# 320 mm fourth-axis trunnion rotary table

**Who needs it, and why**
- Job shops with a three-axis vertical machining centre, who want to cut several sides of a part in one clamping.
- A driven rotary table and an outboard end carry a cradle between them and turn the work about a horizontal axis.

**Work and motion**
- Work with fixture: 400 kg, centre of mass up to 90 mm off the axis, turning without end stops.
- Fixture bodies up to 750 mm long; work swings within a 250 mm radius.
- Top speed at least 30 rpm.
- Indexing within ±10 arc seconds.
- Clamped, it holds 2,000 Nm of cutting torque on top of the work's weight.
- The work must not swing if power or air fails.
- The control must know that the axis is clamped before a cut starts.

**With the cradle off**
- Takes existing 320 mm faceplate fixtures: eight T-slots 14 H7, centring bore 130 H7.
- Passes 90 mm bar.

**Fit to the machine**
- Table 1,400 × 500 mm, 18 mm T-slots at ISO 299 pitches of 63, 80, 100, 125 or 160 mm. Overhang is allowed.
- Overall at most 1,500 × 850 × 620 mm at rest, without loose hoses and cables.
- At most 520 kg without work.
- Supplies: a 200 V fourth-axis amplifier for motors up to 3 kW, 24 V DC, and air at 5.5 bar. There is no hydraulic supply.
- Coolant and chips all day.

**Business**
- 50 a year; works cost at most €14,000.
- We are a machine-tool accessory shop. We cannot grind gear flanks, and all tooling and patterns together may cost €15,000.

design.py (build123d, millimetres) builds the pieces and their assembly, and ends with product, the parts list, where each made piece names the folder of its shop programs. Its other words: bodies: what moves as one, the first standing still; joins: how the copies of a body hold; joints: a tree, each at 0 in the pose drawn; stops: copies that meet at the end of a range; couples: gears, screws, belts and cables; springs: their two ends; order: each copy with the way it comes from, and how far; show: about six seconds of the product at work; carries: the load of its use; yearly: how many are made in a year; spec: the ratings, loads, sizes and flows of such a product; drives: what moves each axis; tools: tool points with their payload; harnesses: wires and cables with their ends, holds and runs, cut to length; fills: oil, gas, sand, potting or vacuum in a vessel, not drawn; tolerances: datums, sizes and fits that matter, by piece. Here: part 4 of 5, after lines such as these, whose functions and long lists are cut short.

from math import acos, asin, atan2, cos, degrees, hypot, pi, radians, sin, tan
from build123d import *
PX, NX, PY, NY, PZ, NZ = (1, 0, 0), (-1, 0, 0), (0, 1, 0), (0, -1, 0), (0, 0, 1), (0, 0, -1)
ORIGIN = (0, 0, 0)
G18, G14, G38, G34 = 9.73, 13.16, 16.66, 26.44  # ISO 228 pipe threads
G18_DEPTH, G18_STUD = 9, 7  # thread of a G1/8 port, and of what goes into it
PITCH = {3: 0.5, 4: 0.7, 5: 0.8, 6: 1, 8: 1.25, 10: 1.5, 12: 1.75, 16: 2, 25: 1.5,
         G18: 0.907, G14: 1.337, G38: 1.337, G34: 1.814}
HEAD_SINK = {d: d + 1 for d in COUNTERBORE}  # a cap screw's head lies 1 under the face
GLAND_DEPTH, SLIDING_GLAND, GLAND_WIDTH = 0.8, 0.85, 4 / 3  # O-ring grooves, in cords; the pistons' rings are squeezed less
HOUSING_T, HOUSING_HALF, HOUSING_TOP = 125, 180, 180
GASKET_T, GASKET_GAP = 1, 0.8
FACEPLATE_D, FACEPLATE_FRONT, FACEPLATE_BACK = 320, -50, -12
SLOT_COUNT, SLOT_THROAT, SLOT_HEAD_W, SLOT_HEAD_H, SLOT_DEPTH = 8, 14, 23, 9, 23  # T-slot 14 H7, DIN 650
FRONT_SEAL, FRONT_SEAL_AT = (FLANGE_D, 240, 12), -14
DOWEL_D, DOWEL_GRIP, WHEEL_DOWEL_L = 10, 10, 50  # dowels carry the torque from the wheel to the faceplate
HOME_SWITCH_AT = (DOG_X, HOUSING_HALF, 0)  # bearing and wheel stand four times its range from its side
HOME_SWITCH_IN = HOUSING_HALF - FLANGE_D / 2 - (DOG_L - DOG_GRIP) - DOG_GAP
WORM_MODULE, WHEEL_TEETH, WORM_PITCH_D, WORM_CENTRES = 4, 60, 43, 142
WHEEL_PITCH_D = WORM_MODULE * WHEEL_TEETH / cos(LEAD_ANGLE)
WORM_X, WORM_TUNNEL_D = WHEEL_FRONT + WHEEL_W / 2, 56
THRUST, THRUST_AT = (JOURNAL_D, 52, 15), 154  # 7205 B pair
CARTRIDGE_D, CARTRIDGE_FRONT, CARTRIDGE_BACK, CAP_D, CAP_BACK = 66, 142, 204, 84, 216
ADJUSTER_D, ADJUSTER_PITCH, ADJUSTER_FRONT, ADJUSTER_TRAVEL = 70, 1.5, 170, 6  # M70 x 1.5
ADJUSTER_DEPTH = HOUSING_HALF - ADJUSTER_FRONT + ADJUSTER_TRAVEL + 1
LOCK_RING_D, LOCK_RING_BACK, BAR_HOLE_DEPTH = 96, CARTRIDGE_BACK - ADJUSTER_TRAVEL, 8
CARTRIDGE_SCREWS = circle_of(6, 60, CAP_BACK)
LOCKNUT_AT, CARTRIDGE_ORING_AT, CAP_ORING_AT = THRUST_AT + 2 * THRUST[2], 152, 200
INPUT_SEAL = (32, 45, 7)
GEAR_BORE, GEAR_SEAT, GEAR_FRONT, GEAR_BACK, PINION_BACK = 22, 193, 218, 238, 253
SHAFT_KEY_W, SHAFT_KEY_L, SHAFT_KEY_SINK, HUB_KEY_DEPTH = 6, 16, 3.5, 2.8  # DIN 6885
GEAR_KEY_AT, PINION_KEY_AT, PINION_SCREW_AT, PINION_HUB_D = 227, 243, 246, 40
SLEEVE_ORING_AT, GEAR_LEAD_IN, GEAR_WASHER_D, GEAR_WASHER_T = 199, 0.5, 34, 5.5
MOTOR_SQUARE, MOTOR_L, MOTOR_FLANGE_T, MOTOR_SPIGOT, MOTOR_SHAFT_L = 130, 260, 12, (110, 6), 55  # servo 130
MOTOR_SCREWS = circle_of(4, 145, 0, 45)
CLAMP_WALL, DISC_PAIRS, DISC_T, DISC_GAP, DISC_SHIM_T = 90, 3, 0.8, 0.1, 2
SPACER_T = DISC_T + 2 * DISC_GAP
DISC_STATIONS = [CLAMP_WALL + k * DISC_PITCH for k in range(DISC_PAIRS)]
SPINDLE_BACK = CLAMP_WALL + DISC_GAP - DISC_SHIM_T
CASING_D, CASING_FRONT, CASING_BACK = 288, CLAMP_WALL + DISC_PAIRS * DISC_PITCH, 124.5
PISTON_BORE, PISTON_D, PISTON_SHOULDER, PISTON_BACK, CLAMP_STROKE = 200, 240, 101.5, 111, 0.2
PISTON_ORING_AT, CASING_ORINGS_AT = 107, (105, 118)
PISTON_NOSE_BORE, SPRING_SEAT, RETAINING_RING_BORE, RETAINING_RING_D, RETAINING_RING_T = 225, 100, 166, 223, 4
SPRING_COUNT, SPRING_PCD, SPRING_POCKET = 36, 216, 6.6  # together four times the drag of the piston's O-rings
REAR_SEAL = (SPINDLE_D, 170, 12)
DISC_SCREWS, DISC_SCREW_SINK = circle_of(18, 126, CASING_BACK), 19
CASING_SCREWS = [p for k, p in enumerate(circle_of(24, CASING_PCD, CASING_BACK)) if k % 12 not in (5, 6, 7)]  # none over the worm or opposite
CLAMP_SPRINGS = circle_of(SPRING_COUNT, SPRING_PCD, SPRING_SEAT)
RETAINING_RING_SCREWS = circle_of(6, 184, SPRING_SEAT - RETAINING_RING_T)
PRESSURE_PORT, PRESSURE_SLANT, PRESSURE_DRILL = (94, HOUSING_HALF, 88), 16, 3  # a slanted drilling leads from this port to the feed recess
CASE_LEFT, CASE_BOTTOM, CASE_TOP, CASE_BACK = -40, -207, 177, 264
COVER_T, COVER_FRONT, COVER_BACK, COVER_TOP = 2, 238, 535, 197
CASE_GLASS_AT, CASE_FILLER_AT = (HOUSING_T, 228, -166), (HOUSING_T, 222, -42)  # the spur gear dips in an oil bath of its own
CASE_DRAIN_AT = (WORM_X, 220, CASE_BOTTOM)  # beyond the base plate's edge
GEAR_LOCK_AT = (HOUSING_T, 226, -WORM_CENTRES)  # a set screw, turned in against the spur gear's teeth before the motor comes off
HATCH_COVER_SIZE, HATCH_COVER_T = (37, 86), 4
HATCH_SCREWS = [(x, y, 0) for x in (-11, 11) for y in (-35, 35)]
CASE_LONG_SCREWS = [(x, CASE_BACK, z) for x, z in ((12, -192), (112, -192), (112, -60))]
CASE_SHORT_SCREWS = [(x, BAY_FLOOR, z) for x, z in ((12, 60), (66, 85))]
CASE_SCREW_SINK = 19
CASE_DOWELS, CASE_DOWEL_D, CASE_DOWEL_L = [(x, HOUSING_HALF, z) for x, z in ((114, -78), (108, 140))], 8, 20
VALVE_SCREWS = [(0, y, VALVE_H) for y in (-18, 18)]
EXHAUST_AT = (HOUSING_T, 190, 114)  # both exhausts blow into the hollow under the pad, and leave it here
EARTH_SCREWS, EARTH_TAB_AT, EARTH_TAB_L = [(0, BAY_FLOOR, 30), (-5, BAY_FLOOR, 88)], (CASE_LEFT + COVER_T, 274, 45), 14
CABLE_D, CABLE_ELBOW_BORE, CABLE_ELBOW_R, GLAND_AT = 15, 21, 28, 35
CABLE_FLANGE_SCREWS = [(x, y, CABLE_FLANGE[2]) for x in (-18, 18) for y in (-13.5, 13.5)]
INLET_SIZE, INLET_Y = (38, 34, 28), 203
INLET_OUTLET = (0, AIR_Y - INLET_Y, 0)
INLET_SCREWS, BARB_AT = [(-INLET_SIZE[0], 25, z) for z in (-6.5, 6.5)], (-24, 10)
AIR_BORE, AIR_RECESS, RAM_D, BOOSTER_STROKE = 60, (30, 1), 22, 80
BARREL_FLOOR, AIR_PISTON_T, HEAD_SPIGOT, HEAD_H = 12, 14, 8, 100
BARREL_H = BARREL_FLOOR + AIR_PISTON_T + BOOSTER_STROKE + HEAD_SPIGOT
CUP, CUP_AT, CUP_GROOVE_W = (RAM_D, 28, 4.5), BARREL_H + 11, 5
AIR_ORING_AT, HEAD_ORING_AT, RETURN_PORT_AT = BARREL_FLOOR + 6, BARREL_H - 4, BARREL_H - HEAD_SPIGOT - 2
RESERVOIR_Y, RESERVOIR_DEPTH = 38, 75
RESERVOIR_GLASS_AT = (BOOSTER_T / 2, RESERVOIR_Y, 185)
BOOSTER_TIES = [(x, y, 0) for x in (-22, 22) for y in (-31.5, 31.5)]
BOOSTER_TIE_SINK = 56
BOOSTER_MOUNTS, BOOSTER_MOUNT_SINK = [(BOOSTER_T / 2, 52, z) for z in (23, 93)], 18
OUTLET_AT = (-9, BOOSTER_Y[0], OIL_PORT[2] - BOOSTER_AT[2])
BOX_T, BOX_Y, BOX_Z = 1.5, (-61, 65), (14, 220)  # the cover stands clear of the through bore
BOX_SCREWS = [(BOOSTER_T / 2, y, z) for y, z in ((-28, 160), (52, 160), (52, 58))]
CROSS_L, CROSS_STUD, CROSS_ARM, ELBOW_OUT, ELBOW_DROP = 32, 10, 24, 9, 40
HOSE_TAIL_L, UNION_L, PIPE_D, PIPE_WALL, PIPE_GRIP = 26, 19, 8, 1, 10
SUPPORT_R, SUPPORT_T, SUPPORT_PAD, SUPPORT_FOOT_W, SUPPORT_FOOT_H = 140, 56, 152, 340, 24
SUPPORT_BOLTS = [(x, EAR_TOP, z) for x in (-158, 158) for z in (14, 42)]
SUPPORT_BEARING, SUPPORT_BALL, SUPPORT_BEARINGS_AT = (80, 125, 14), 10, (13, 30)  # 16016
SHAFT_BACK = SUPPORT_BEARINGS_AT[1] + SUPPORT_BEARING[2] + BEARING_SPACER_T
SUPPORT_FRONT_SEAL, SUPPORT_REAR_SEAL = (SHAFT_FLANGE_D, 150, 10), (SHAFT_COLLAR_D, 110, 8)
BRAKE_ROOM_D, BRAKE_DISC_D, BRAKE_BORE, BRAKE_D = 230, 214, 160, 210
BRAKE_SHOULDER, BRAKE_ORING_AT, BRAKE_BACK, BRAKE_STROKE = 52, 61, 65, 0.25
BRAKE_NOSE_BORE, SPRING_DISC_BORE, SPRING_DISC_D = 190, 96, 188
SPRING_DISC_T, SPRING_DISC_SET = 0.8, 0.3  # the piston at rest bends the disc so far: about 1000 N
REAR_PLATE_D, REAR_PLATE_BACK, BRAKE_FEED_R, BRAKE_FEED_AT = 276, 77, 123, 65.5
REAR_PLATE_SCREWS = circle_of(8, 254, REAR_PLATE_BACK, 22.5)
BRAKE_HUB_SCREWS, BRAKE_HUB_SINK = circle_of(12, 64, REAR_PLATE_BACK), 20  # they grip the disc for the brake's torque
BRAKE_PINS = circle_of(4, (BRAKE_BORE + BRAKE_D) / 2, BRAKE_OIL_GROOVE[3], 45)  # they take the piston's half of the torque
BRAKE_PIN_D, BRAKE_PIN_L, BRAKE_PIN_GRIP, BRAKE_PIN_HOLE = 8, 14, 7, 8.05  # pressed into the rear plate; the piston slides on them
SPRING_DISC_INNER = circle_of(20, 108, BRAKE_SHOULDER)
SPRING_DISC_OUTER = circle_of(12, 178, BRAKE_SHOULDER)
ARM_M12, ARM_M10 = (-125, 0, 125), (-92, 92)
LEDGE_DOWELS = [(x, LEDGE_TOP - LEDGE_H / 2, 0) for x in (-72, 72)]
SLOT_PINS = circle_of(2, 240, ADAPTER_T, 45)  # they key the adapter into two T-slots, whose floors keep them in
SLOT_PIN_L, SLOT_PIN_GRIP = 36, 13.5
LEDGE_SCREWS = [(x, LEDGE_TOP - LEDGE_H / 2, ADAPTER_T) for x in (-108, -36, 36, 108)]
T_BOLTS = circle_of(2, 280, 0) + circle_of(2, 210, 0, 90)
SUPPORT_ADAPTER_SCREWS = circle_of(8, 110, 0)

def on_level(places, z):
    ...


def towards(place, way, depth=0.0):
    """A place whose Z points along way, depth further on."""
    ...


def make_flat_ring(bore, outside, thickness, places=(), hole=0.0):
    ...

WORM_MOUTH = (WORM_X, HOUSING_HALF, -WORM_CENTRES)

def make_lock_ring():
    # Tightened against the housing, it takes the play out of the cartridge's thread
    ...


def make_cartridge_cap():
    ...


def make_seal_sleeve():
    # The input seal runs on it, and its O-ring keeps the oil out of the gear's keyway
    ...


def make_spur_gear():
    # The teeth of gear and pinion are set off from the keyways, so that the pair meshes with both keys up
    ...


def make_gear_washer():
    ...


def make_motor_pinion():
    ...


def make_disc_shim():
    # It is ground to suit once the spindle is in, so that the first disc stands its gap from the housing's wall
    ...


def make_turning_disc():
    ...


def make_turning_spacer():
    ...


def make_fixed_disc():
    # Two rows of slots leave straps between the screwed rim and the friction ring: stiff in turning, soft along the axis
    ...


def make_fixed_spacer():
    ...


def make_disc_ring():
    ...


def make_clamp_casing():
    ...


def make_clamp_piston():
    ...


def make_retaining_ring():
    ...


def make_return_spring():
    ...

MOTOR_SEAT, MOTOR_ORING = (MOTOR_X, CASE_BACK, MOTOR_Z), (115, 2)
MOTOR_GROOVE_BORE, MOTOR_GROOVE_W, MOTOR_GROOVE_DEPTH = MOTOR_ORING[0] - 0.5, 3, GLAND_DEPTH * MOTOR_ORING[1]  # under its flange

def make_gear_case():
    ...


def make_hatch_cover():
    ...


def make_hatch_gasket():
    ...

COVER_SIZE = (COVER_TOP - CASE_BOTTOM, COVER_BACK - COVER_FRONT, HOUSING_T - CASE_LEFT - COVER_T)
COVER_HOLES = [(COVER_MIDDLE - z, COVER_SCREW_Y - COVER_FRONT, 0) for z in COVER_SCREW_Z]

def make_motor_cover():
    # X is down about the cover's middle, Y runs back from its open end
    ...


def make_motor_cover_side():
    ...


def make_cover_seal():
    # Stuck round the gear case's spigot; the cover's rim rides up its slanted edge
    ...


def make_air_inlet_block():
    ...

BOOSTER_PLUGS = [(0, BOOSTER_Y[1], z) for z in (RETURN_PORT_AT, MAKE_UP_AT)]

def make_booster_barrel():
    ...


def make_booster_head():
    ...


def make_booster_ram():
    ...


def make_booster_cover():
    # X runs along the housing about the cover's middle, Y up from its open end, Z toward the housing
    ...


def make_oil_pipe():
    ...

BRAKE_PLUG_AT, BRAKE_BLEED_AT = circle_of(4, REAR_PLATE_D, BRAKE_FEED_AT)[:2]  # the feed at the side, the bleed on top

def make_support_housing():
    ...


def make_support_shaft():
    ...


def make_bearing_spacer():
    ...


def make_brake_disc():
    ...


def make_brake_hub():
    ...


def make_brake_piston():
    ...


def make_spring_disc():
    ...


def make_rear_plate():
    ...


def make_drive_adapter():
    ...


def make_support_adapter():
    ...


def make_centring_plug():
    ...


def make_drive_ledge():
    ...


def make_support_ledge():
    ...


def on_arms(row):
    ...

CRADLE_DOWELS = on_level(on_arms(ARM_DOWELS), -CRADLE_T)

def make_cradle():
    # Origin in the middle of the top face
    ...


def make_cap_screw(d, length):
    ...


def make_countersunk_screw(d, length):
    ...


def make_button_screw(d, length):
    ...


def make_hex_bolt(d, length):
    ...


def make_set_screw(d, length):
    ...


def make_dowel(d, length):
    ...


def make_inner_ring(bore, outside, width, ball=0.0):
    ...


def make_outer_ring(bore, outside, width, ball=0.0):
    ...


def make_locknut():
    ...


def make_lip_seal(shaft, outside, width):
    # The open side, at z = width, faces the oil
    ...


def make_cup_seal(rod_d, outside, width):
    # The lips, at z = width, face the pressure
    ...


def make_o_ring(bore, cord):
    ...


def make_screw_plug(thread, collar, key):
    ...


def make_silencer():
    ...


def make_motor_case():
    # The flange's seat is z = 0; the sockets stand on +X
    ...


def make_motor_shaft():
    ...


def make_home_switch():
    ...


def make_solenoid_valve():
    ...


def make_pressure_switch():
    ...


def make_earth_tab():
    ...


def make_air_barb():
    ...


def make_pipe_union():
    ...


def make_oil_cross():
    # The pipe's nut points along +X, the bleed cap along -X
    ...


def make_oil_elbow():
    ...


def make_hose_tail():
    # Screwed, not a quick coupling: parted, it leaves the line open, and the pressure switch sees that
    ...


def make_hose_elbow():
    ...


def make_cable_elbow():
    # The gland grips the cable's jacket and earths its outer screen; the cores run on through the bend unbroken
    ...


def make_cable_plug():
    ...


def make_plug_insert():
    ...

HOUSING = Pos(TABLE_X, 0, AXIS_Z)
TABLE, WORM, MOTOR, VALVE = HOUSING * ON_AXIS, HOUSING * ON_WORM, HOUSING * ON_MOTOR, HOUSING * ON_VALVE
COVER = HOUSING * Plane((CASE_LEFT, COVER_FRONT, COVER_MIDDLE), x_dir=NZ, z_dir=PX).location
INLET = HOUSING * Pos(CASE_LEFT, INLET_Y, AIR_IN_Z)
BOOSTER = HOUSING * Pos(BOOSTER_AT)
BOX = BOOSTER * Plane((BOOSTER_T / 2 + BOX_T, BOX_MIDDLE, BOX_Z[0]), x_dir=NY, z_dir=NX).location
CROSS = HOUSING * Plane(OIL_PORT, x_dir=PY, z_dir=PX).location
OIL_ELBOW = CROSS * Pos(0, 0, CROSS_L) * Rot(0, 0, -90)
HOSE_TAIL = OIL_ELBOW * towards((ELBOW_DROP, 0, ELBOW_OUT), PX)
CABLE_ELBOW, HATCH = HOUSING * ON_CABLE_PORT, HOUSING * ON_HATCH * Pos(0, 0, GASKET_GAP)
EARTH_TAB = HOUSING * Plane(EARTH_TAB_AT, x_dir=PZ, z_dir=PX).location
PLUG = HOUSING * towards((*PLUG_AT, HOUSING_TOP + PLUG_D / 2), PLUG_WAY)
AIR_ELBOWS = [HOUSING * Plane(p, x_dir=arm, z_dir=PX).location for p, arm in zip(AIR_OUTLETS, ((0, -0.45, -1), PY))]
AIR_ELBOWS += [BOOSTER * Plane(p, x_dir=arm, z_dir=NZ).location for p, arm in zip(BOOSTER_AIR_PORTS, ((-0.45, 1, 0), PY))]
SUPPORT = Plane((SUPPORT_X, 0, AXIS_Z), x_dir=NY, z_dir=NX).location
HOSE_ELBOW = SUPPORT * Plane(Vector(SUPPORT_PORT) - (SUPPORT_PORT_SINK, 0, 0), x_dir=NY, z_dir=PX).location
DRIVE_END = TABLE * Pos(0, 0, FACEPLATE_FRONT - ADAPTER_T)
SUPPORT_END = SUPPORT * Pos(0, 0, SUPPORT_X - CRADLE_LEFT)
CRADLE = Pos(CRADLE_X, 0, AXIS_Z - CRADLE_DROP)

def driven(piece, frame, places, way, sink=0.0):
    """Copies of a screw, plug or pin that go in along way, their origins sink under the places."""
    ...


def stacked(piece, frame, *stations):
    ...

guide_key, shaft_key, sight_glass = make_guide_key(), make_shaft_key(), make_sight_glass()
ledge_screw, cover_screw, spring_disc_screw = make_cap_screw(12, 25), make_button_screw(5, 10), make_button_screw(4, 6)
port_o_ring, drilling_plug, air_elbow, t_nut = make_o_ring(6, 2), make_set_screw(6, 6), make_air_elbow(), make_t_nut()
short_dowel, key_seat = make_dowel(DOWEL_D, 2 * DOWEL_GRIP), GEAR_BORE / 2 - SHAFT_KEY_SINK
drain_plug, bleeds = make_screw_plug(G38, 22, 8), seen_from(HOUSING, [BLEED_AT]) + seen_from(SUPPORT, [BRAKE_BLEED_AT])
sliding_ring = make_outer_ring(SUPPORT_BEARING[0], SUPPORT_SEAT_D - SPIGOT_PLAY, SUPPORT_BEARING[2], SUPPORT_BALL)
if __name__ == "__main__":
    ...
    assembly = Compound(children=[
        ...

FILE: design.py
        WORM * make_lock_ring(),  # Lock ring-1
        WORM * Pos(0, 0, CARTRIDGE_ORING_AT) * make_o_ring(62.5, 2),  # Cartridge O-ring-1
        *stacked(make_inner_ring(*THRUST), WORM, THRUST_AT, THRUST_AT + THRUST[2]),  # Worm bearing inner
        *stacked(make_outer_ring(*THRUST), WORM, THRUST_AT, THRUST_AT + THRUST[2]),  # Worm bearing outer
        WORM * Pos(0, 0, LOCKNUT_AT) * make_locknut(),  # Locknut-1
        WORM * make_cartridge_cap(),  # Cartridge cap-1
        WORM * Pos(0, 0, CAP_ORING_AT) * make_o_ring(48.5, 2),  # Cap O-ring-1
        WORM * towards((0, 0, CAP_BACK), NZ) * make_lip_seal(*INPUT_SEAL),  # Input seal-1
        *driven(make_cap_screw(4, 16), WORM, CARTRIDGE_SCREWS, NZ, HEAD_SINK[4]),  # Cartridge screw
        WORM * make_seal_sleeve(),  # Seal sleeve-1
        WORM * Pos(0, 0, SLEEVE_ORING_AT) * make_o_ring(21.5, 2),  # Sleeve O-ring-1
        WORM * Pos(key_seat, 0, GEAR_KEY_AT) * shaft_key,  # Shaft key-1
        WORM * make_spur_gear(),  # Spur gear-1
        WORM * Pos(0, 0, GEAR_BACK) * make_gear_washer(),  # Gear washer-1
        WORM * Pos(0, 0, GEAR_BACK + GEAR_WASHER_T) * make_countersunk_screw(6, 16),  # Gear screw-1
        MOTOR * Pos(0, 0, CASE_BACK) * make_motor_case(),  # Motor case-1
        MOTOR * Pos(0, 0, CASE_BACK) * make_motor_shaft(),  # Motor shaft-1
        MOTOR * Pos(0, 0, CASE_BACK - MOTOR_GROOVE_DEPTH / 2) * make_o_ring(*MOTOR_ORING),  # Motor O-ring-1
        MOTOR * Pos(key_seat, 0, PINION_KEY_AT) * shaft_key,  # Shaft key-2
        MOTOR * make_motor_pinion(),  # Motor pinion-1
        MOTOR * towards((key_seat + SHAFT_KEY_W, 0, PINION_SCREW_AT), PX, 6) * make_set_screw(5, 6),  # Pinion screw-1
        *driven(make_cap_screw(8, 25), MOTOR, on_level(MOTOR_SCREWS, CASE_BACK + MOTOR_FLANGE_T), NZ),  # Motor screw

        TABLE * Pos(0, 0, SPINDLE_BACK) * make_disc_shim(),  # Disc shim-1
        *stacked(make_turning_disc(), TABLE * Pos(0, 0, DISC_GAP), *DISC_STATIONS),  # Turning disc
        *stacked(make_turning_spacer(), TABLE * Pos(0, 0, DISC_GAP + DISC_T), *DISC_STATIONS[:-1]),  # Turning spacer
        *stacked(make_fixed_spacer(), TABLE, *DISC_STATIONS),  # Fixed spacer
        *stacked(make_fixed_disc(), TABLE * Pos(0, 0, SPACER_T), *DISC_STATIONS),  # Fixed disc
        TABLE * make_disc_ring(),  # Disc ring-1
        *driven(make_cap_screw(8, 30), TABLE, DISC_SCREWS, NZ, DISC_SCREW_SINK),  # Disc screw
        TABLE * make_clamp_casing(),  # Clamp casing-1
        *stacked(make_o_ring(283, 3), TABLE, *CASING_ORINGS_AT),  # Casing O-ring
        TABLE * make_clamp_piston(),  # Clamp piston-1
        TABLE * Pos(0, 0, PISTON_ORING_AT) * make_o_ring(234.5, 3),  # Clamp outer O-ring-1
        TABLE * Pos(0, 0, PISTON_ORING_AT) * make_o_ring(199.5, 3),  # Clamp inner O-ring-1
        *driven(make_return_spring(), TABLE, CLAMP_SPRINGS, NZ),  # Return spring
        TABLE * make_retaining_ring(),  # Retaining ring-1
        *driven(make_countersunk_screw(4, 12), TABLE, RETAINING_RING_SCREWS, PZ),  # Retaining ring screw
        TABLE * towards((0, 0, CASING_BACK), NZ) * make_lip_seal(*REAR_SEAL),  # Rear seal-1
        *driven(make_cap_screw(8, 40), TABLE, CASING_SCREWS, NZ, HEAD_SINK[8]),  # Casing screw

        *driven(make_dowel(CASE_DOWEL_D, CASE_DOWEL_L), HOUSING, CASE_DOWELS, NY, CASE_DOWEL_L / 2),  # Case dowel
        HOUSING * make_gear_case(),  # Gear case-1
        *driven(make_cap_screw(8, 80), HOUSING, CASE_LONG_SCREWS, NY, CASE_SCREW_SINK),  # Long case screw
        *driven(make_cap_screw(8, 35), HOUSING, CASE_SHORT_SCREWS, NY),  # Short case screw
        HATCH * Pos(0, 0, -(GASKET_T + GASKET_GAP) / 2) * make_hatch_gasket(),  # Hatch gasket-1
        HATCH * make_hatch_cover(),  # Hatch cover-1
        *driven(make_button_screw(5, 12), HATCH, HATCH_SCREWS, NZ, -HATCH_COVER_T),  # Hatch screw
        HOUSING * towards(CASE_FILLER_AT, PX) * make_screw_plug(G14, 18, 6),  # Filler plug-1
        HOUSING * towards(CASE_GLASS_AT, PX) * sight_glass,  # Sight glass-3
        HOUSING * towards(CASE_DRAIN_AT, NZ) * drain_plug,  # Drain plug-2
        *driven(make_set_screw(10, 16), HOUSING, [GEAR_LOCK_AT], NX, 1),  # Gear lock screw
        HOUSING * towards(EXHAUST_AT, PX) * make_silencer(),  # Silencer-1
        HOUSING * make_cover_seal(),  # Cover seal-1
        COVER * make_motor_cover(),  # Motor cover-1
        COVER * Pos(0, 0, COVER_SIZE[2]) * make_motor_cover_side(),  # Motor cover side-1
        *driven(cover_screw, COVER, COVER_HOLES, PZ),  # Motor cover screw
        *driven(cover_screw, COVER, on_level(COVER_HOLES, HOUSING_T - CASE_LEFT), NZ),  # Motor cover screw
        HOUSING * towards(HOME_SWITCH_AT, PY) * make_home_switch(),  # Home switch-1
        VALVE * make_solenoid_valve(),  # Solenoid valve-1
        *driven(make_cap_screw(3, 30), VALVE, VALVE_SCREWS, NZ),  # Valve screw
        HOUSING * towards(PRESSURE_PORT, PY) * make_pressure_switch(),  # Pressure switch-1
        *driven(make_flat_ring(5.3, 10, 0.6), HOUSING, EARTH_SCREWS, NY, -0.8),  # Earth lock washer
        *driven(make_cap_screw(5, 10), HOUSING, EARTH_SCREWS, NY, -1.4),  # Earth screw
        EARTH_TAB * make_earth_tab(),  # Earth tab-1
        CABLE_ELBOW * make_cable_elbow(),  # Cable elbow-1
        *driven(make_hex_bolt(4, 12), CABLE_ELBOW, CABLE_FLANGE_SCREWS, NZ),  # Cable elbow screw
        PLUG * make_cable_plug(),  # Cable plug-1
        PLUG * make_plug_insert(),  # Plug insert-1
        INLET * make_air_inlet_block(),  # Air inlet block-1
        INLET * towards(INLET_OUTLET, NX, GLAND_DEPTH) * port_o_ring,  # Port O-ring-1
        *driven(make_cap_screw(5, 40), INLET, INLET_SCREWS, PX, HEAD_SINK[5]),  # Inlet screw
        INLET * Pos(*BARB_AT, INLET_SIZE[2] / 2) * make_air_barb(),  # Air barb-1
        *[place * air_elbow for place in AIR_ELBOWS],  # Air elbow

        BOOSTER * make_booster_barrel(),  # Booster barrel-1
        BOOSTER * make_booster_head(),  # Booster head-1
        BOOSTER * make_booster_ram(),  # Booster ram-1
        BOOSTER * Pos(0, 0, AIR_ORING_AT) * make_o_ring(54.5, 3),  # Air piston O-ring-1
        BOOSTER * Pos(0, 0, CUP_AT) * make_cup_seal(*CUP),  # Ram cup seal-1
        BOOSTER * Pos(0, 0, HEAD_ORING_AT) * make_o_ring(56.5, 2),  # Head O-ring-1
        BOOSTER * Pos(0, 0, HEAD_ORING_AT) * make_o_ring(21.5, 2),  # Gland O-ring-1
        *driven(make_cap_screw(6, 70), BOOSTER, BOOSTER_TIES, PZ, BOOSTER_TIE_SINK),  # Booster tie screw
        *driven(make_cap_screw(8, 60), BOOSTER, BOOSTER_MOUNTS, NX, BOOSTER_MOUNT_SINK),  # Booster screw
        *driven(drilling_plug, BOOSTER, BOOSTER_PLUGS, NY, 1),  # Drilling plug
        BOOSTER * Pos(0, RESERVOIR_Y, BARREL_H + HEAD_H) * make_screw_plug(G34, 32, 12),  # Reservoir plug-1
        BOOSTER * towards(RESERVOIR_GLASS_AT, PX) * sight_glass,  # Sight glass-4
        BOX * make_booster_cover(),  # Booster cover-1
        *driven(cover_screw, BOOSTER, BOX_SCREWS, NX, -BOX_T),  # Booster cover screw
        BOOSTER * towards(OUTLET_AT, NY) * make_pipe_union(),  # Pipe union-1

        BOOSTER * towards(OUTLET_AT, NY, UNION_L - PIPE_GRIP) * make_oil_pipe(),  # Oil pipe-1
        CROSS * make_oil_cross(),  # Oil cross-1
        OIL_ELBOW * make_oil_elbow(),  # Oil elbow-1
        HOSE_TAIL * make_hose_tail(),  # Hose tail-1

        SUPPORT * make_support_housing(),  # Support housing-1
        *driven(make_cap_screw(10, 40), SUPPORT, SUPPORT_BOLTS, NY),  # Support screw
        SUPPORT * make_support_shaft(),  # Support shaft-1
        *stacked(make_inner_ring(*SUPPORT_BEARING, SUPPORT_BALL), SUPPORT, *SUPPORT_BEARINGS_AT),  # Support bearing inner
        *stacked(sliding_ring, SUPPORT, *SUPPORT_BEARINGS_AT),  # Support bearing outer
        *stacked(make_bearing_spacer(), SUPPORT * Pos(0, 0, SUPPORT_BEARING[2]), *SUPPORT_BEARINGS_AT),  # Bearing spacer
        SUPPORT * make_lip_seal(*SUPPORT_FRONT_SEAL),  # Support front seal-1
        SUPPORT * Pos(0, 0, SHAFT_BACK) * make_brake_disc(),  # Brake disc-1
        SUPPORT * make_brake_hub(),  # Brake hub-1
        *driven(make_cap_screw(8, 25), SUPPORT, BRAKE_HUB_SCREWS, NZ, BRAKE_HUB_SINK),  # Brake hub screw
        SUPPORT * make_rear_plate(),  # Rear plate-1
        SUPPORT * make_brake_piston(),  # Brake piston-1
        SUPPORT * Pos(0, 0, BRAKE_ORING_AT) * make_o_ring(204.5, 3),  # Brake outer O-ring-1
        SUPPORT * Pos(0, 0, BRAKE_ORING_AT) * make_o_ring(159.5, 3),  # Brake inner O-ring-1
        SUPPORT * Pos(0, 0, BRAKE_SHOULDER - SPRING_DISC_T) * make_spring_disc(),  # Spring disc-1
        *driven(spring_disc_screw, SUPPORT, SPRING_DISC_INNER + SPRING_DISC_OUTER, PZ, -SPRING_DISC_T),  # Spring disc screw
        SUPPORT * Pos(BRAKE_FEED_R, 0, SUPPORT_T + GLAND_DEPTH) * port_o_ring,  # Port O-ring-2
        *driven(drilling_plug, SUPPORT, [BRAKE_PLUG_AT], NX, 1),  # Drilling plug
        *driven(make_dowel(BRAKE_PIN_D, BRAKE_PIN_L), SUPPORT, BRAKE_PINS, PZ, BRAKE_PIN_GRIP),  # Brake pin
        SUPPORT * towards((0, 0, REAR_PLATE_BACK), NZ) * make_lip_seal(*SUPPORT_REAR_SEAL),  # Support rear seal-1
        *driven(make_cap_screw(8, 25), SUPPORT, REAR_PLATE_SCREWS, NZ, HEAD_SINK[8]),  # Rear plate screw
        HOSE_ELBOW * make_hose_elbow(),  # Hose elbow-1

        TABLE * Pos(0, 0, FACEPLATE_FRONT) * make_centring_plug(),  # Centring plug-1
        *[TABLE * Plane((x, y, FACEPLATE_FRONT + SLOT_DEPTH - SLOT_HEAD_H), x_dir=(x, y, 0)).location * t_nut for x, y, _ in T_BOLTS],  # T-nut
        DRIVE_END * make_drive_adapter(),  # Drive adapter-1
        *driven(make_dowel(SLOT_THROAT + 0.018, SLOT_PIN_L), DRIVE_END, SLOT_PINS, NZ, SLOT_PIN_GRIP),  # Slot pin
        *driven(short_dowel, DRIVE_END, LEDGE_DOWELS, PZ, DOWEL_GRIP),  # Ledge dowel
        DRIVE_END * make_drive_ledge(),  # Drive ledge-1
        *driven(make_cap_screw(12, 25), DRIVE_END, T_BOLTS, PZ, HEAD_SINK[12]),  # Drive adapter screw
        *driven(ledge_screw, DRIVE_END, LEDGE_SCREWS, NZ, HEAD_SINK[12]),  # Ledge screw
        SUPPORT_END * make_support_adapter(),  # Support adapter-1
        *driven(short_dowel, SUPPORT_END, LEDGE_DOWELS, PZ, DOWEL_GRIP),  # Ledge dowel
        SUPPORT_END * make_support_ledge(),  # Support ledge-1
        *driven(make_cap_screw(10, 20), SUPPORT_END, SUPPORT_ADAPTER_SCREWS, PZ, HEAD_SINK[10]),  # Support adapter screw
        *driven(ledge_screw, SUPPORT_END, LEDGE_SCREWS, NZ, HEAD_SINK[12]),  # Ledge screw
        CRADLE * make_cradle(),  # Cradle-1
        *driven(make_cap_screw(12, 45), CRADLE, on_arms(ARM_M12), NZ, HEAD_SINK[12]),  # Large cradle screw
        *driven(make_cap_screw(10, 45), CRADLE, on_arms(ARM_M10), NZ, HEAD_SINK[10]),  # Small cradle screw
        *driven(short_dowel, CRADLE, CRADLE_DOWELS, NZ, DOWEL_GRIP),  # Cradle dowel
    ])


# ---- The product
CREAM, BLACK, RED, STEEL, DARK = "#e9e5d4 paint", "#26282b paint", "#b3283c paint", "steel", "blackened steel"
IRON, PLATE, C45, ALLOY, NITRIDED = "cast iron GJL-300", "structural steel S355", "steel C45", "alloy steel 42CrMo4", "nitriding steel 31CrMoV9"
SERVO = "AC servo motor, 130 flange, 200 V 2700 W, 12 Nm, 4000 rpm at most, with shaft oil seal, absolute encoder, thermal protector and 24 V holding brake"
MAIN_BEARING = "crossed roller bearing 200 x 260 x 25, preloaded"
WORM_BEARING = "angular contact ball bearing 7205 B, 25 x 52 x 15, matched"
END_BEARING = "ball bearing 16016 ZZ, 80 x 125 x 14, shielded and greased for life"
CIRCULAR_PLUG = "circular plug, shell 28, 22 contacts"


def made(material, finish, *names, **more):
    return {name: {"folder": name.lower().replace(" ", "_"), "material": material, "finish": finish, **more} for name in names}


def standard(size, *names, finish=DARK):
    return {name: {"bought": size, "finish": finish} for name in names}


def o_ring(size):
    return {"bought": f"ORING {size}", "material": "rubber NBR", "finish": "black rubber"}


def unit(name, material, finish, grams, *threads):
    return {"bought": name, "material": material, "finish": finish, "grams": grams, **({"threads": list(threads)} if threads else {})}


def lip_seal(size, grams):
    return unit("radial shaft seal {} x {} x {}, NBR".format(*size), "rubber NBR", "black rubber", grams)


def male(d, length, pitch=None):
    return {"male": True, "d": d, "pitch": pitch or PITCH[d], "from": ORIGIN, "to": (0, 0, -length)}


def female(d, start, end):
    return {"male": False, "d": d, "pitch": PITCH[d], "from": start, "to": end}


def adjuster_thread(is_male, start, end):
    return {"male": is_male, "d": ADJUSTER_D, "pitch": ADJUSTER_PITCH, "from": start, "to": end}


def copies(name, last, first=1):
    return [f"{name}-{k}" for k in range(first, last + 1)]


def put(what, way=None, travel=60, **more):
    step = {"put": [what] if isinstance(what, str) else what, **more}
    return {**step, "from": way, "travel": travel} if way else step


def group(name, *steps):
    return {"group": name, "steps": list(steps)}


def spot(frame, x=0.0, y=0.0, z=0.0):
    """A point of a module in the product's frame."""
    return [round(v, 3) for v in (frame * Pos(x, y, z)).position]


def heading(frame, way):
    """A direction of a module in the product's frame."""
    return [round(v, 5) for v in (frame * Pos(way)).position - frame.position]


PIECES = {
    **made(PLATE, STEEL, "Base plate", "Table riser", "Support riser", "Cradle", "Drive adapter", "Support adapter"),
    **made(C45, STEEL, "Drive ledge", "Support ledge", "Faceplate", "Bearing retainer", "Wheel spacer",
           "Cartridge cap", "Gear washer", "Disc ring", "Clamp casing", "Clamp piston", "Retaining ring", "Bearing spacer", "Brake hub",
           "Brake piston", "Centring plug", "Guide key"),
    **made(C45, STEEL, "Worm cartridge", threads=[adjuster_thread(True, (0, 0, ADJUSTER_FRONT), (0, 0, CARTRIDGE_BACK))]),
    **made(C45, STEEL, "Lock ring", threads=[adjuster_thread(False, (0, 0, HOUSING_HALF), (0, 0, LOCK_RING_BACK))]),
    **made(IRON, CREAM, "Table housing", threads=[adjuster_thread(False, WORM_MOUTH, (WORM_X, HOUSING_HALF - ADJUSTER_DEPTH, -WORM_CENTRES))]),
    **made(IRON, CREAM, "Gear case", "Support housing"),
    **made(C45, CREAM, "Rear plate"),
    **made("mild steel S235", CREAM, "Side cover", "Hatch cover"),
    **made("steel DC01", CREAM, "Motor cover", "Motor cover side"),
    **made("steel DC01", BLACK, "Booster cover"),
    **made("mild steel S235", DARK, "Inspection cover"),
    **made("mild steel S235", DARK, "Air inlet block", threads=[female(G18, (*BARB_AT, INLET_SIZE[2] / 2), (*BARB_AT, INLET_SIZE[2] / 2 - G18_DEPTH))]),
    **made("mild steel S235", "zinc steel", "Oil pipe"),
    **made("aluminium 5052-H32", RED, "Name plate", "Rating plate"),
    **made("aluminium 6061-T6", "aluminium", "Booster barrel", "Booster head"),
    **made(ALLOY, STEEL, "Spindle", "Support shaft"),
    **made(ALLOY, "chrome", "Booster ram"),
    **made(NITRIDED, STEEL, "Worm", "Spur gear", "Motor pinion", "Seal sleeve"),
    **made("bronze CuSn12", "bronze", "Worm wheel"),
    **made("spring steel", STEEL, "Turning disc", "Turning spacer", "Fixed disc", "Fixed spacer", "Brake disc", "Disc shim",
           "Return spring"),
    **made("rubber NBR", "black rubber", "Side gasket", "Hatch gasket"),
    **made("spring steel", STEEL, "Spring disc", flexible=True),

    **standard("ISO4762 M16x70", "Riser screw"),
    **standard("ISO4762 M12x45", "Toe screw", "Large cradle screw"),
    **standard("ISO4762 M12x25", "Ledge screw", "Drive adapter screw"),
    **standard("ISO4762 M10x50", "Wheel screw"),
    **standard("ISO4762 M10x45", "Small cradle screw"),
    **standard("ISO4762 M10x40", "Faceplate screw", "Support screw"),
    **standard("ISO4762 M10x20", "Support adapter screw"),
    **standard("ISO4762 M8x80", "Long case screw"),
    **standard("ISO4762 M8x60", "Booster screw"),
    **standard("ISO4762 M8x40", "Casing screw"),
    **standard("ISO4762 M8x35", "Short case screw"),
    **standard("ISO4762 M8x30", "Disc screw"),
    **standard("ISO4762 M8x25", "Motor screw", "Brake hub screw", "Rear plate screw"),
    **standard("ISO4762 M6x70", "Booster tie screw"),
    **standard("ISO4762 M6x16", "Side cover screw"),
    **standard("ISO4762 M6x12", "Key screw"),
    **standard("ISO4762 M5x40", "Inlet screw"),
    **standard("ISO4762 M4x16", "Cartridge screw"),
    **standard("ISO4762 M5x10", "Earth screw", finish="zinc steel"),
    **standard("ISO4762 M3x30", "Valve screw"),
    **standard("ISO4017 M12x45", "Heel bolt"),
    **standard("ISO4017 M4x12", "Cable elbow screw", finish="zinc steel"),
    **standard("ISO10642 M8x25", "Retainer screw"),
    **standard("ISO10642 M6x16", "Gear screw"),
    **standard("ISO10642 M5x16", "Inspection screw", finish="zinc steel"),
    **standard("ISO10642 M4x12", "Retaining ring screw"),
    **standard("ISO7380 M5x12", "Hatch screw"),
    **standard("ISO7380 M5x10", "Motor cover screw", "Booster cover screw"),
    **standard("ISO7380 M4x6", "Spring disc screw"),
    **standard("ISO4026 M16x16", "Blanking screw", finish=CREAM),
    **standard("ISO4026 M10x16", "Gear lock screw"),
    **standard("ISO4026 M8x8", "Gallery plug", "Bleed screw"),
    **standard("ISO4026 M6x6", "Drilling plug"),
    **standard("ISO4026 M5x6", "Pinion screw"),
    **standard("ISO2338 12x30", "Riser dowel", finish=STEEL),
    **standard("ISO2338 10x50", "Wheel dowel", finish=STEEL),
    **standard("ISO2338 10x20", "Faceplate dowel", "Ledge dowel", "Cradle dowel", finish=STEEL),
    **standard("ISO2338 8x24", "Home dog", finish=STEEL),
    **standard("ISO2338 8x20", "Case dowel", finish=STEEL),
    **standard("ISO2338 8x14", "Brake pin", finish=STEEL),
    **standard("BALL 6", "Bleed ball", finish=STEEL),
    **standard("ISO2338 6x16", "Cover dowel", finish=STEEL),
    "Inspection O-ring": o_ring("11x2"), "Retainer O-ring": o_ring("265x2"), "Cartridge O-ring": o_ring("62.5x2"),
    "Cap O-ring": o_ring("48.5x2"), "Sleeve O-ring": o_ring("21.5x2"), "Casing O-ring": o_ring("283x3"),
    "Clamp outer O-ring": o_ring("234.5x3"), "Clamp inner O-ring": o_ring("199.5x3"),
    "Brake outer O-ring": o_ring("204.5x3"), "Brake inner O-ring": o_ring("159.5x3"), "Port O-ring": o_ring("6x2"),
    "Air piston O-ring": o_ring("54.5x3"), "Head O-ring": o_ring("56.5x2"), "Gland O-ring": o_ring("21.5x2"), "Motor O-ring": o_ring("115x2"),
    "Ram cup seal": unit("hydraulic rod U-cup 22 x 28 x 4.5, NBR 90", "rubber NBR", "black rubber", 1),
    "Front seal": lip_seal(FRONT_SEAL, 150), "Rear seal": lip_seal(REAR_SEAL, 90), "Input seal": lip_seal(INPUT_SEAL, 10),
    "Support front seal": lip_seal(SUPPORT_FRONT_SEAL, 70), "Support rear seal": lip_seal(SUPPORT_REAR_SEAL, 45),
    "Main bearing inner": unit(MAIN_BEARING, "bearing steel 100Cr6", STEEL, 1900),
    "Main bearing outer": unit(MAIN_BEARING, "bearing steel 100Cr6", STEEL, 2100),
    "Worm bearing inner": unit(WORM_BEARING, "bearing steel 100Cr6", STEEL, 55),
    "Worm bearing outer": unit(WORM_BEARING, "bearing steel 100Cr6", STEEL, 75),
    "Support bearing inner": unit(END_BEARING, "bearing steel 100Cr6", STEEL, 270),
    "Support bearing outer": unit(END_BEARING, "bearing steel 100Cr6", STEEL, 330),
    "Needle bearing": unit("drawn cup needle bearing HK 2520, 25 x 32 x 20", "bearing steel 100Cr6", STEEL, 33),
    "Locknut": unit("self-locking bearing nut KM5, M25x1.5", C45, DARK, 25, female(25, ORIGIN, (0, 0, 7))),
    "Earth lock washer": unit("serrated lock washer DIN 6798 A 5.3", "spring steel", "zinc steel", 0.25),
    "Earth tab": unit("weld-on earthing tab 6.3 x 0.8, DIN 46244", "mild steel S235", "copper", 1),
    "Shaft key": unit("parallel key DIN 6885 A 6 x 6 x 16", C45, STEEL, 4),
    "Slot pin": unit("hardened dowel pin DIN 6325 14 m6 x 36", "bearing steel 100Cr6", STEEL, 43),
    "T-nut": unit("T-slot nut DIN 508 M12 x 14", C45, DARK, 35, female(12, (0, 0, -8), (0, 0, 8))),
    "Drive rivet": unit("round-head grooved pin ISO 8746 2 x 5", "mild steel S235", "zinc steel", 0.2),
    "Sight glass": unit("oil sight glass G1/4 with seal", "brass C360", "#6b6046 plastic", 9, male(G14, 8)),
    "Breather": unit("filler plug with breather G3/8", "mild steel S235", CREAM, 55, male(G38, 11)),
    "Filler plug": unit("vented screw plug G1/4 with splash baffle and seal", "mild steel S235", "zinc steel", 16, male(G14, 11)),
    "Silencer": unit("sintered exhaust silencer G1/8, flat", "brass C360", "brass", 7, male(G18, 6)),
    "Cover seal": unit("self-adhesive closed-cell NBR sponge strip 6 x 1.5, one edge bevelled", "foam", "black rubber", 2),
    "Drain plug": unit("magnetic screw plug DIN 908 G3/8 with seal", "mild steel S235", STEEL, 27, male(G38, 11)),
    "Reservoir plug": unit("vented screw plug G3/4 with seal", "mild steel S235", "zinc steel", 60, male(G34, 11)),
    "Motor case": unit(SERVO, "aluminium A380", BLACK, 13700),
    "Motor shaft": unit(SERVO, C45, STEEL, 340),
    "Home switch": unit("inductive proximity switch M8x1, flush, range 1 mm, 24 V, oil-tight, with sealing nut and M8 socket", "brass C360", "chrome", 22,
                        male(8, HOME_SWITCH_IN, 1)),
    "Solenoid valve": unit("5/2 solenoid valve 24 V 1 W, base-mounted, with gasket and M8 socket", "aluminium A380", "aluminium", 90),
    "Pressure switch": unit("electronic oil pressure switch G1/4, 0 to 60 bar, 24 V, two outputs, with seal and M12 socket", "stainless steel 304",
                            STEEL, 65, male(G14, 12)),
    "Air barb": unit("hose barb G1/8 for 8 mm air hose", "mild steel S235", DARK, 22, male(G18, G18_STUD)),
    "Air elbow": unit("push-in swivel elbow G1/8 for 6 mm tube", "brass C360", "black plastic", 14, male(G18, G18_STUD)),
    "Pipe union": unit("compression fitting G1/8 for 8 mm pipe", "mild steel S235", "zinc steel", 22, male(G18, G18_STUD)),
    "Oil cross": unit("adjustable cross fitting G1/4 with 8 mm compression branch and bleed cap", "mild steel S235", "zinc steel", 60,
                      male(G14, CROSS_STUD), female(G18, (0, 0, CROSS_L), (0, 0, CROSS_L - 7))),
    "Oil elbow": unit("swivel elbow G1/8 to G1/4", "mild steel S235", "zinc steel", 50,
                      male(G18, 6), female(G14, (ELBOW_DROP, 0, ELBOW_OUT), (ELBOW_DROP - 12, 0, ELBOW_OUT))),
    "Hose tail": unit("crimp hose fitting G1/4, straight swivel", "brass C360", "brass", 45, male(G14, 10)),
    "Hose elbow": unit("crimp hose fitting G1/4, 90 degree swivel", "mild steel S235", DARK, 80, male(G14, 10)),
    "Cable elbow": unit("flanged elbow with gasket and EMC cable gland M25", "aluminium A380", "aluminium", 110),
    "Cable plug": unit(CIRCULAR_PLUG, "aluminium A380", "aluminium", 170),
    "Plug insert": unit(CIRCULAR_PLUG, "PBT-GF30", "black plastic", 40),
}

SPRING_DISC_SCREWS = copies("Spring disc screw", len(SPRING_DISC_INNER + SPRING_DISC_OUTER))
ON_REAR_PLATE, ON_BRAKE_PISTON = SPRING_DISC_SCREWS[:len(SPRING_DISC_INNER)], SPRING_DISC_SCREWS[len(SPRING_DISC_INNER):]
TURNING_DISCS, TURNING_SPACERS = copies("Turning disc", DISC_PAIRS), copies("Turning spacer", DISC_PAIRS - 1)
DISC_PACK = [f"{name}-{k}" for k in range(1, DISC_PAIRS + 1) for name in ("Turning disc", "Fixed spacer", "Fixed disc", "Turning spacer")][:-1]

BODIES = {
    "frame": ["Base plate-1"],
    "table": ["Spindle-1", "Main bearing inner-1", "Wheel spacer-1", "Home dog-1", "Disc shim-1", "Worm wheel-1", *copies("Wheel screw", 8),
              "Faceplate-1", *copies("Faceplate screw", 8), *TURNING_DISCS, *TURNING_SPACERS, "Disc ring-1",
              *copies("Disc screw", len(DISC_SCREWS)), "Centring plug-1", *copies("T-nut", 4), "Drive adapter-1", "Drive ledge-1",
              *copies("Drive adapter screw", 4), *copies("Ledge screw", 8), "Cradle-1", *copies("Large cradle screw", 6),
              *copies("Small cradle screw", 4), *copies("Cradle dowel", 4), "Support adapter-1", "Support ledge-1",
              *copies("Support adapter screw", 8), "Support shaft-1", *copies("Support bearing inner", 2), *copies("Bearing spacer", 2),
              "Brake disc-1", "Brake hub-1", *copies("Brake hub screw", len(BRAKE_HUB_SCREWS)), *copies("Wheel dowel", 2),
              *copies("Faceplate dowel", 2), *copies("Slot pin", 2), *copies("Ledge dowel", 4)],
    "worm": ["Worm-1", *copies("Worm bearing inner", 2), "Locknut-1", "Seal sleeve-1", "Sleeve O-ring-1", "Shaft key-1", "Spur gear-1",
             "Gear washer-1", "Gear screw-1"],
    "rotor": ["Motor shaft-1", "Shaft key-2", "Motor pinion-1", "Pinion screw-1"],
    "clamp piston": ["Clamp piston-1", "Clamp outer O-ring-1", "Clamp inner O-ring-1"],
    "brake piston": ["Brake piston-1", "Brake outer O-ring-1", "Brake inner O-ring-1", *ON_BRAKE_PISTON],
    "booster ram": ["Booster ram-1", "Air piston O-ring-1"],
}

TABLE_STEPS = [
    put("Table housing-1"),
    put("Gallery plug-1", NY), put("Bleed ball-1", PZ), put(["Bleed screw-1", *copies("Blanking screw", 3), "Breather-1"], PZ),
    put(copies("Guide key", 2), NZ), put(copies("Key screw", 2), NZ),
    put("Needle bearing-1", PY, 280),
    put("@spindle", NX, 130), put("@retainer", NX), put(copies("Retainer screw", 12), NX),
    put("Worm-1", PY, 280, lead=pi * WHEEL_PITCH_D / WHEEL_TEETH, at=spot(WORM)),
    put("@cartridge", PY, 100), put("Lock ring-1", PY), put("Locknut-1", PY),
    put("@cap", PY), put(copies("Cartridge screw", 6), PY), put("Input seal-1", PY),
    put("@sleeve", PY), put("Shaft key-1", PZ, 20), put("Spur gear-1", PY), put("Gear washer-1", PY), put("Gear screw-1", PY),
    put("Disc shim-1", PX), *[put(copy, PX) for copy in DISC_PACK],
    put("Disc ring-1", PX), put(copies("Disc screw", len(DISC_SCREWS)), PX),
    put("@clamp unit", PX), put(copies("Casing screw", len(CASING_SCREWS)), PX), put("Rear seal-1", PX),
    put("@faceplate", NX), put(copies("Faceplate screw", 8), NX),
    put(copies("Cover dowel", 2), NY), put("Side gasket-1", NY), put("Side cover-1", NY), put(copies("Side cover screw", 6), NY),
    put(["Name plate-1", "Rating plate-1", "Sight glass-1", "Drain plug-1"], NY), put(copies("Drive rivet", 8), NY),
    put("Sight glass-2", PX),
    put("Inspection O-ring-1", PZ), put("Inspection cover-1", PZ), put(copies("Inspection screw", 2), PZ),
    put(copies("Case dowel", 2), PY), put("Gear case-1", PY, 80), put(copies("Long case screw", 3) + copies("Short case screw", 2), PY, 110),
    put("Cover seal-1", PY), put("Drain plug-2", NZ, 30), put(["Sight glass-3", "Filler plug-1", "Gear lock screw-1", "Hatch gasket-1"], PX),
    put("Hatch cover-1", PX), put(copies("Hatch screw", 4), PX),
    put("Motor O-ring-1", PY), put("@motor", PY, 80), put(copies("Motor screw", 4), PY, 280),
    put(["Home switch-1", "Pressure switch-1", "Solenoid valve-1", *copies("Earth lock washer", 2)], PY, 150),
    put([*copies("Valve screw", 2), *copies("Earth screw", 2)], PY, 80),
    put("Port O-ring-1", NX), put("Air inlet block-1", NX), put(copies("Inlet screw", 2), NX), put("Air barb-1", PZ),
    put(["Cable elbow-1", *copies("Air elbow", 2)], PX), {"put": copies("Cable elbow screw", 4), "path": [(13, 0, 0)]},
    put("Oil cross-1", PX), put("Oil pipe-1", PY, 20),
    {"put": ["@booster"], "path": [(0, PIPE_GRIP + 1, 0), (80, 0, 0)]}, put(copies("Booster screw", 2), PX, 80),
    put("Oil elbow-1", PX), put("Hose tail-1", NZ),
    put("Silencer-1", PX), put("Booster cover-1", PX, 80), put(copies("Booster cover screw", 3), PX),
    put("@motor cover", PY, 300), put(copies("Motor cover screw", 3), NX), put(copies("Motor cover screw", 6, 4), PX),
]

ORDER = [
    group("spindle", put("Spindle-1"), put(["Main bearing inner-1", "Main bearing outer-1"], PX, 110), put("Wheel spacer-1", PX, 90),
          put("Home dog-1", PY), put("Worm wheel-1", PX, 70), put(copies("Wheel dowel", 2), PX, 100), put(copies("Wheel screw", 8), PX, 100),
          put(copies("Faceplate dowel", 2), NX)),
    group("retainer", put("Bearing retainer-1"), put("Front seal-1", NX), put("Retainer O-ring-1", PX)),
    group("cartridge", put("Worm cartridge-1"), put("Cartridge O-ring-1", NY),
          *[put([f"Worm bearing inner-{k}", f"Worm bearing outer-{k}"], PY) for k in (1, 2)]),
    group("cap", put("Cartridge cap-1"), put("Cap O-ring-1", NY)),
    group("sleeve", put("Seal sleeve-1"), put("Sleeve O-ring-1", PY)),
    group("clamp piston", put("Clamp piston-1"), put(["Clamp outer O-ring-1", "Clamp inner O-ring-1"], PX)),
    group("clamp unit", put("Clamp casing-1"), put(copies("Casing O-ring", 2), PX), put("@clamp piston", NX),
          put(copies("Return spring", SPRING_COUNT), NX), put("Retaining ring-1", NX), put(copies("Retaining ring screw", 6), NX)),
    group("motor", put(["Motor case-1", "Motor shaft-1"]), put("Shaft key-2", PZ), put("Motor pinion-1", NY),
          put("Pinion screw-1", PZ)),
    group("motor cover", put("Motor cover-1"), put("Earth tab-1", PX), put("Motor cover side-1", PX)),
    group("ram", put("Booster ram-1"), put("Air piston O-ring-1", NZ)),
    group("booster head", put("Booster head-1"), put("Ram cup seal-1", NZ), put(["Head O-ring-1", "Gland O-ring-1"], NZ),
          put("Reservoir plug-1", PZ), put("Sight glass-4", PX), put("Pipe union-1", NY)),
    group("booster", put("Booster barrel-1"), put("@ram", PZ, 110), put("@booster head", PZ), put(copies("Booster tie screw", 4), NZ, 130),
          put(copies("Drilling plug", 2), PY), put(copies("Air elbow", 4, 3), NZ)),
    group("faceplate", put("Faceplate-1"), *[put(nut, way, 80) for nut, way in zip(copies("T-nut", 4), (PY, NY, PZ, NZ))]),
    group("rotary table", *TABLE_STEPS),
    group("brake piston", put("Brake piston-1"), put(["Brake outer O-ring-1", "Brake inner O-ring-1"], NX)),
    group("brake unit", put("Rear plate-1"), put("Drilling plug-3", NY), put("Bleed ball-2", PZ), put("Bleed screw-2", PZ),
          put(copies("Brake pin", 4), PX), put("@brake piston", PX), put("Spring disc-1", PX), put(SPRING_DISC_SCREWS, PX), put("Port O-ring-2", PX)),
    group("support shaft", put("Support shaft-1"), put(["Support bearing inner-1", "Support bearing outer-1"], NX), put("Bearing spacer-1", NX),
          put(["Support bearing inner-2", "Support bearing outer-2"], NX), put("Bearing spacer-2", NX)),
    group("support", put("Support housing-1"), put(copies("Guide key", 4, 3), NZ), put(copies("Key screw", 4, 3), NZ),
          put("Support front seal-1", PX), put("@support shaft", PX),
          put("Brake disc-1", NX), put("Brake hub-1", NX), put(copies("Brake hub screw", len(BRAKE_HUB_SCREWS)), NX),
          put("@brake unit", NX), put(copies("Rear plate screw", 8), NX), put("Support rear seal-1", NX), put("Hose elbow-1", NY)),
    group("drive bracket", put("Drive adapter-1"), put(copies("Slot pin", 2), PX), put(copies("Ledge dowel", 2), NX),
          put("Drive ledge-1", NX), put(copies("Ledge screw", 4), PX)),
    group("support bracket", put("Support adapter-1"), put(copies("Ledge dowel", 4, 3), PX),
          put("Support ledge-1", PX), put(copies("Ledge screw", 8, 5), NX)),
    put("Base plate-1"), put(copies("Riser dowel", 4), PZ), put(["Table riser-1", "Support riser-1"], PZ),
    put(copies("Riser screw", 8), PZ, 110),
    put("@rotary table", PZ), put(copies("Toe screw", 2), PZ),
    {"put": copies("Heel bolt", 2), "path": [(0, 0, 46), (60, 0, 0)]},
    put("@support", PZ),
    put("Centring plug-1", NX),
    put("@drive bracket", NX), put(copies("Drive adapter screw", 4), NX),
    put("@support bracket", PX), put(copies("Support adapter screw", 8), PX),
    put(copies("Cradle dowel", 4), PZ), put("Cradle-1", PZ, 320), put(copies("Large cradle screw", 6) + copies("Small cradle screw", 4), PZ),
    put(copies("Support screw", 4), PZ),  # the support is first slid along its keys until the brake disc has its gaps
    put(["Cable plug-1", "Plug insert-1"], PZ),
]

AIR_BAR, OIL_BAR, PAYLOAD = 5.5, 34.5, 400  # with 10% lost in its seals, the booster reaches this oil pressure from 5.2 bar of air
CLAMP_TORQUE, BRAKE_TORQUE, WET_FRICTION, DRY_FRICTION = 2450, 1150, 0.08, 0.12  # Nm, from six faces in oil and from two dry ones
CLAMP_GRIP = round(1000 * CLAMP_TORQUE / (2 * DISC_PAIRS * WET_FRICTION * (PISTON_D + PISTON_NOSE_BORE) / 4))
BRAKE_GRIP = round(1000 * BRAKE_TORQUE / (2 * DRY_FRICTION * (BRAKE_D + BRAKE_NOSE_BORE) / 4))
# The gears pass on 45% at a crawl and 65% at speed; the amplifier limits the peak to what the wheel carries
MOTOR_TORQUE, RATED_TORQUE, PEAK_TORQUE = 12, 620, 939  # Nm
CLAMP_FORCE = round(OIL_BAR / 10 * pi / 4 * (PISTON_D ** 2 - PISTON_BORE ** 2))
BRAKE_FORCE = round(OIL_BAR / 10 * pi / 4 * (BRAKE_D ** 2 - BRAKE_BORE ** 2))
BOOSTER_FORCE = round(AIR_BAR / 10 * pi / 4 * AIR_BORE ** 2)
CLAMPED = {"booster": BOOSTER_STROKE - 16, "clamp": CLAMP_STROKE, "support brake": BRAKE_STROKE}
RELEASED = dict.fromkeys(CLAMPED, 0)

# Supplies, all from the machining centre and fused there. Its stop button and door interlock cut the motor, brake and valve, but not the air:
#   200 V three-phase, 13.4 A, from its fourth-axis amplifier: servo motor, with one earth for it and one for the frame and cover
#   24 V DC, 1 A: motor brake, clamp valve, pressure switch and home switch
#   5 V DC, 0.3 A: encoder, by two twisted pairs in a screen of their own from plug to plug
#   air, 5.5 bar, at the barb: the valve sends it under the booster's piston unless it is energised
# In the free plug the phases lie together in the outer ring, fenced by both earths, the encoder's screen and an empty contact.
# The pressure switch senses the clamps' oil: CLAMPED above 34 bar, RELEASED below 0.5, where the springs have brought both pistons back.
# Without air or oil CLAMPED goes off, the control stops, and the motor's brake holds the cradle.
MOTOR_AMPS = 13.4
POWER_CORES = [("U", "motor.1", "2.5 mm2 red", MOTOR_AMPS), ("V", "motor.2", "2.5 mm2 white", MOTOR_AMPS),
               ("W", "motor.4", "2.5 mm2 black", MOTOR_AMPS), ("PE", "motor.3", "2.5 mm2 green-yellow", 0),
               ("BRAKE+", "motor.5", "AWG20 600 V orange", 0.9), ("BRAKE-", "motor.6", "AWG20 600 V grey", 0.9),
               ("PE", "earth.1", "2.5 mm2 green-yellow", 0)]
CONTROL_CORES = [("RELEASE", "valve.4", "AWG24 violet", 0.05), ("RELEASE 0V", "valve.3", "AWG24 grey", 0.05),  # ISO 20401
                 ("PRESSURE 24V", "pressure.1", "AWG24 red", 0.04), ("RELEASED", "pressure.2", "AWG24 white", 0.02),
                 ("PRESSURE 0V", "pressure.3", "AWG24 pink", 0.02), ("CLAMPED", "pressure.4", "AWG24 orange", 0.02),
                 ("HOME 24V", "home.1", "AWG24 brown", 0.03), ("HOME 0V", "home.3", "AWG24 blue", 0.01), ("HOME", "home.4", "AWG24 black", 0.02)]
ENCODER_CORES = [("+5V", "red", 0.3), ("0V5", "black", 0.3), ("DATA+", "green", 0.02), ("DATA-", "white", 0.02)]
FIELD_PLUG = {"keyed": "marker sleeve", "fitted_in_place": True}  # wired on once the cores are through the elbow
HOSE_D, COIL_R, COIL_AT, COIL_STEP = 13, 84, (20, 330), 30
TAPES = {f"tape {k}": a for k, a in enumerate((0, 110, 240, 480), 1)}
HOSE_WAY = [(680, -130, 200), (700, -165, 70), (720, -260, 8), (715, -360, 8), (650, -445, 8), (530, -460, 8), (384, -420, 8), (243, -392, 8),
            (0, -336, 8), (-176, -331, 8), (-354, -280, 8), (-470, -245, 22), (-545, -212, 80), (-578, -185, 170)]


def coil(*angles, rise=0):
    """Points of the cable's two loops; the second lies a little further back."""
    return [spot(HOUSING, COIL_AT[0] + COIL_R * cos(radians(a)), COIL_AT[1] + COIL_R * sin(radians(a)) + (COIL_STEP if a > 360 else 0),
                 COVER_TOP + CABLE_D / 2 + 0.2 + rise) for a in angles]


def end(copy, by, frame, at, out, **more):
    return {"on": copy, "by": by, "at": spot(frame, *at), "out": heading(frame, out), **more}
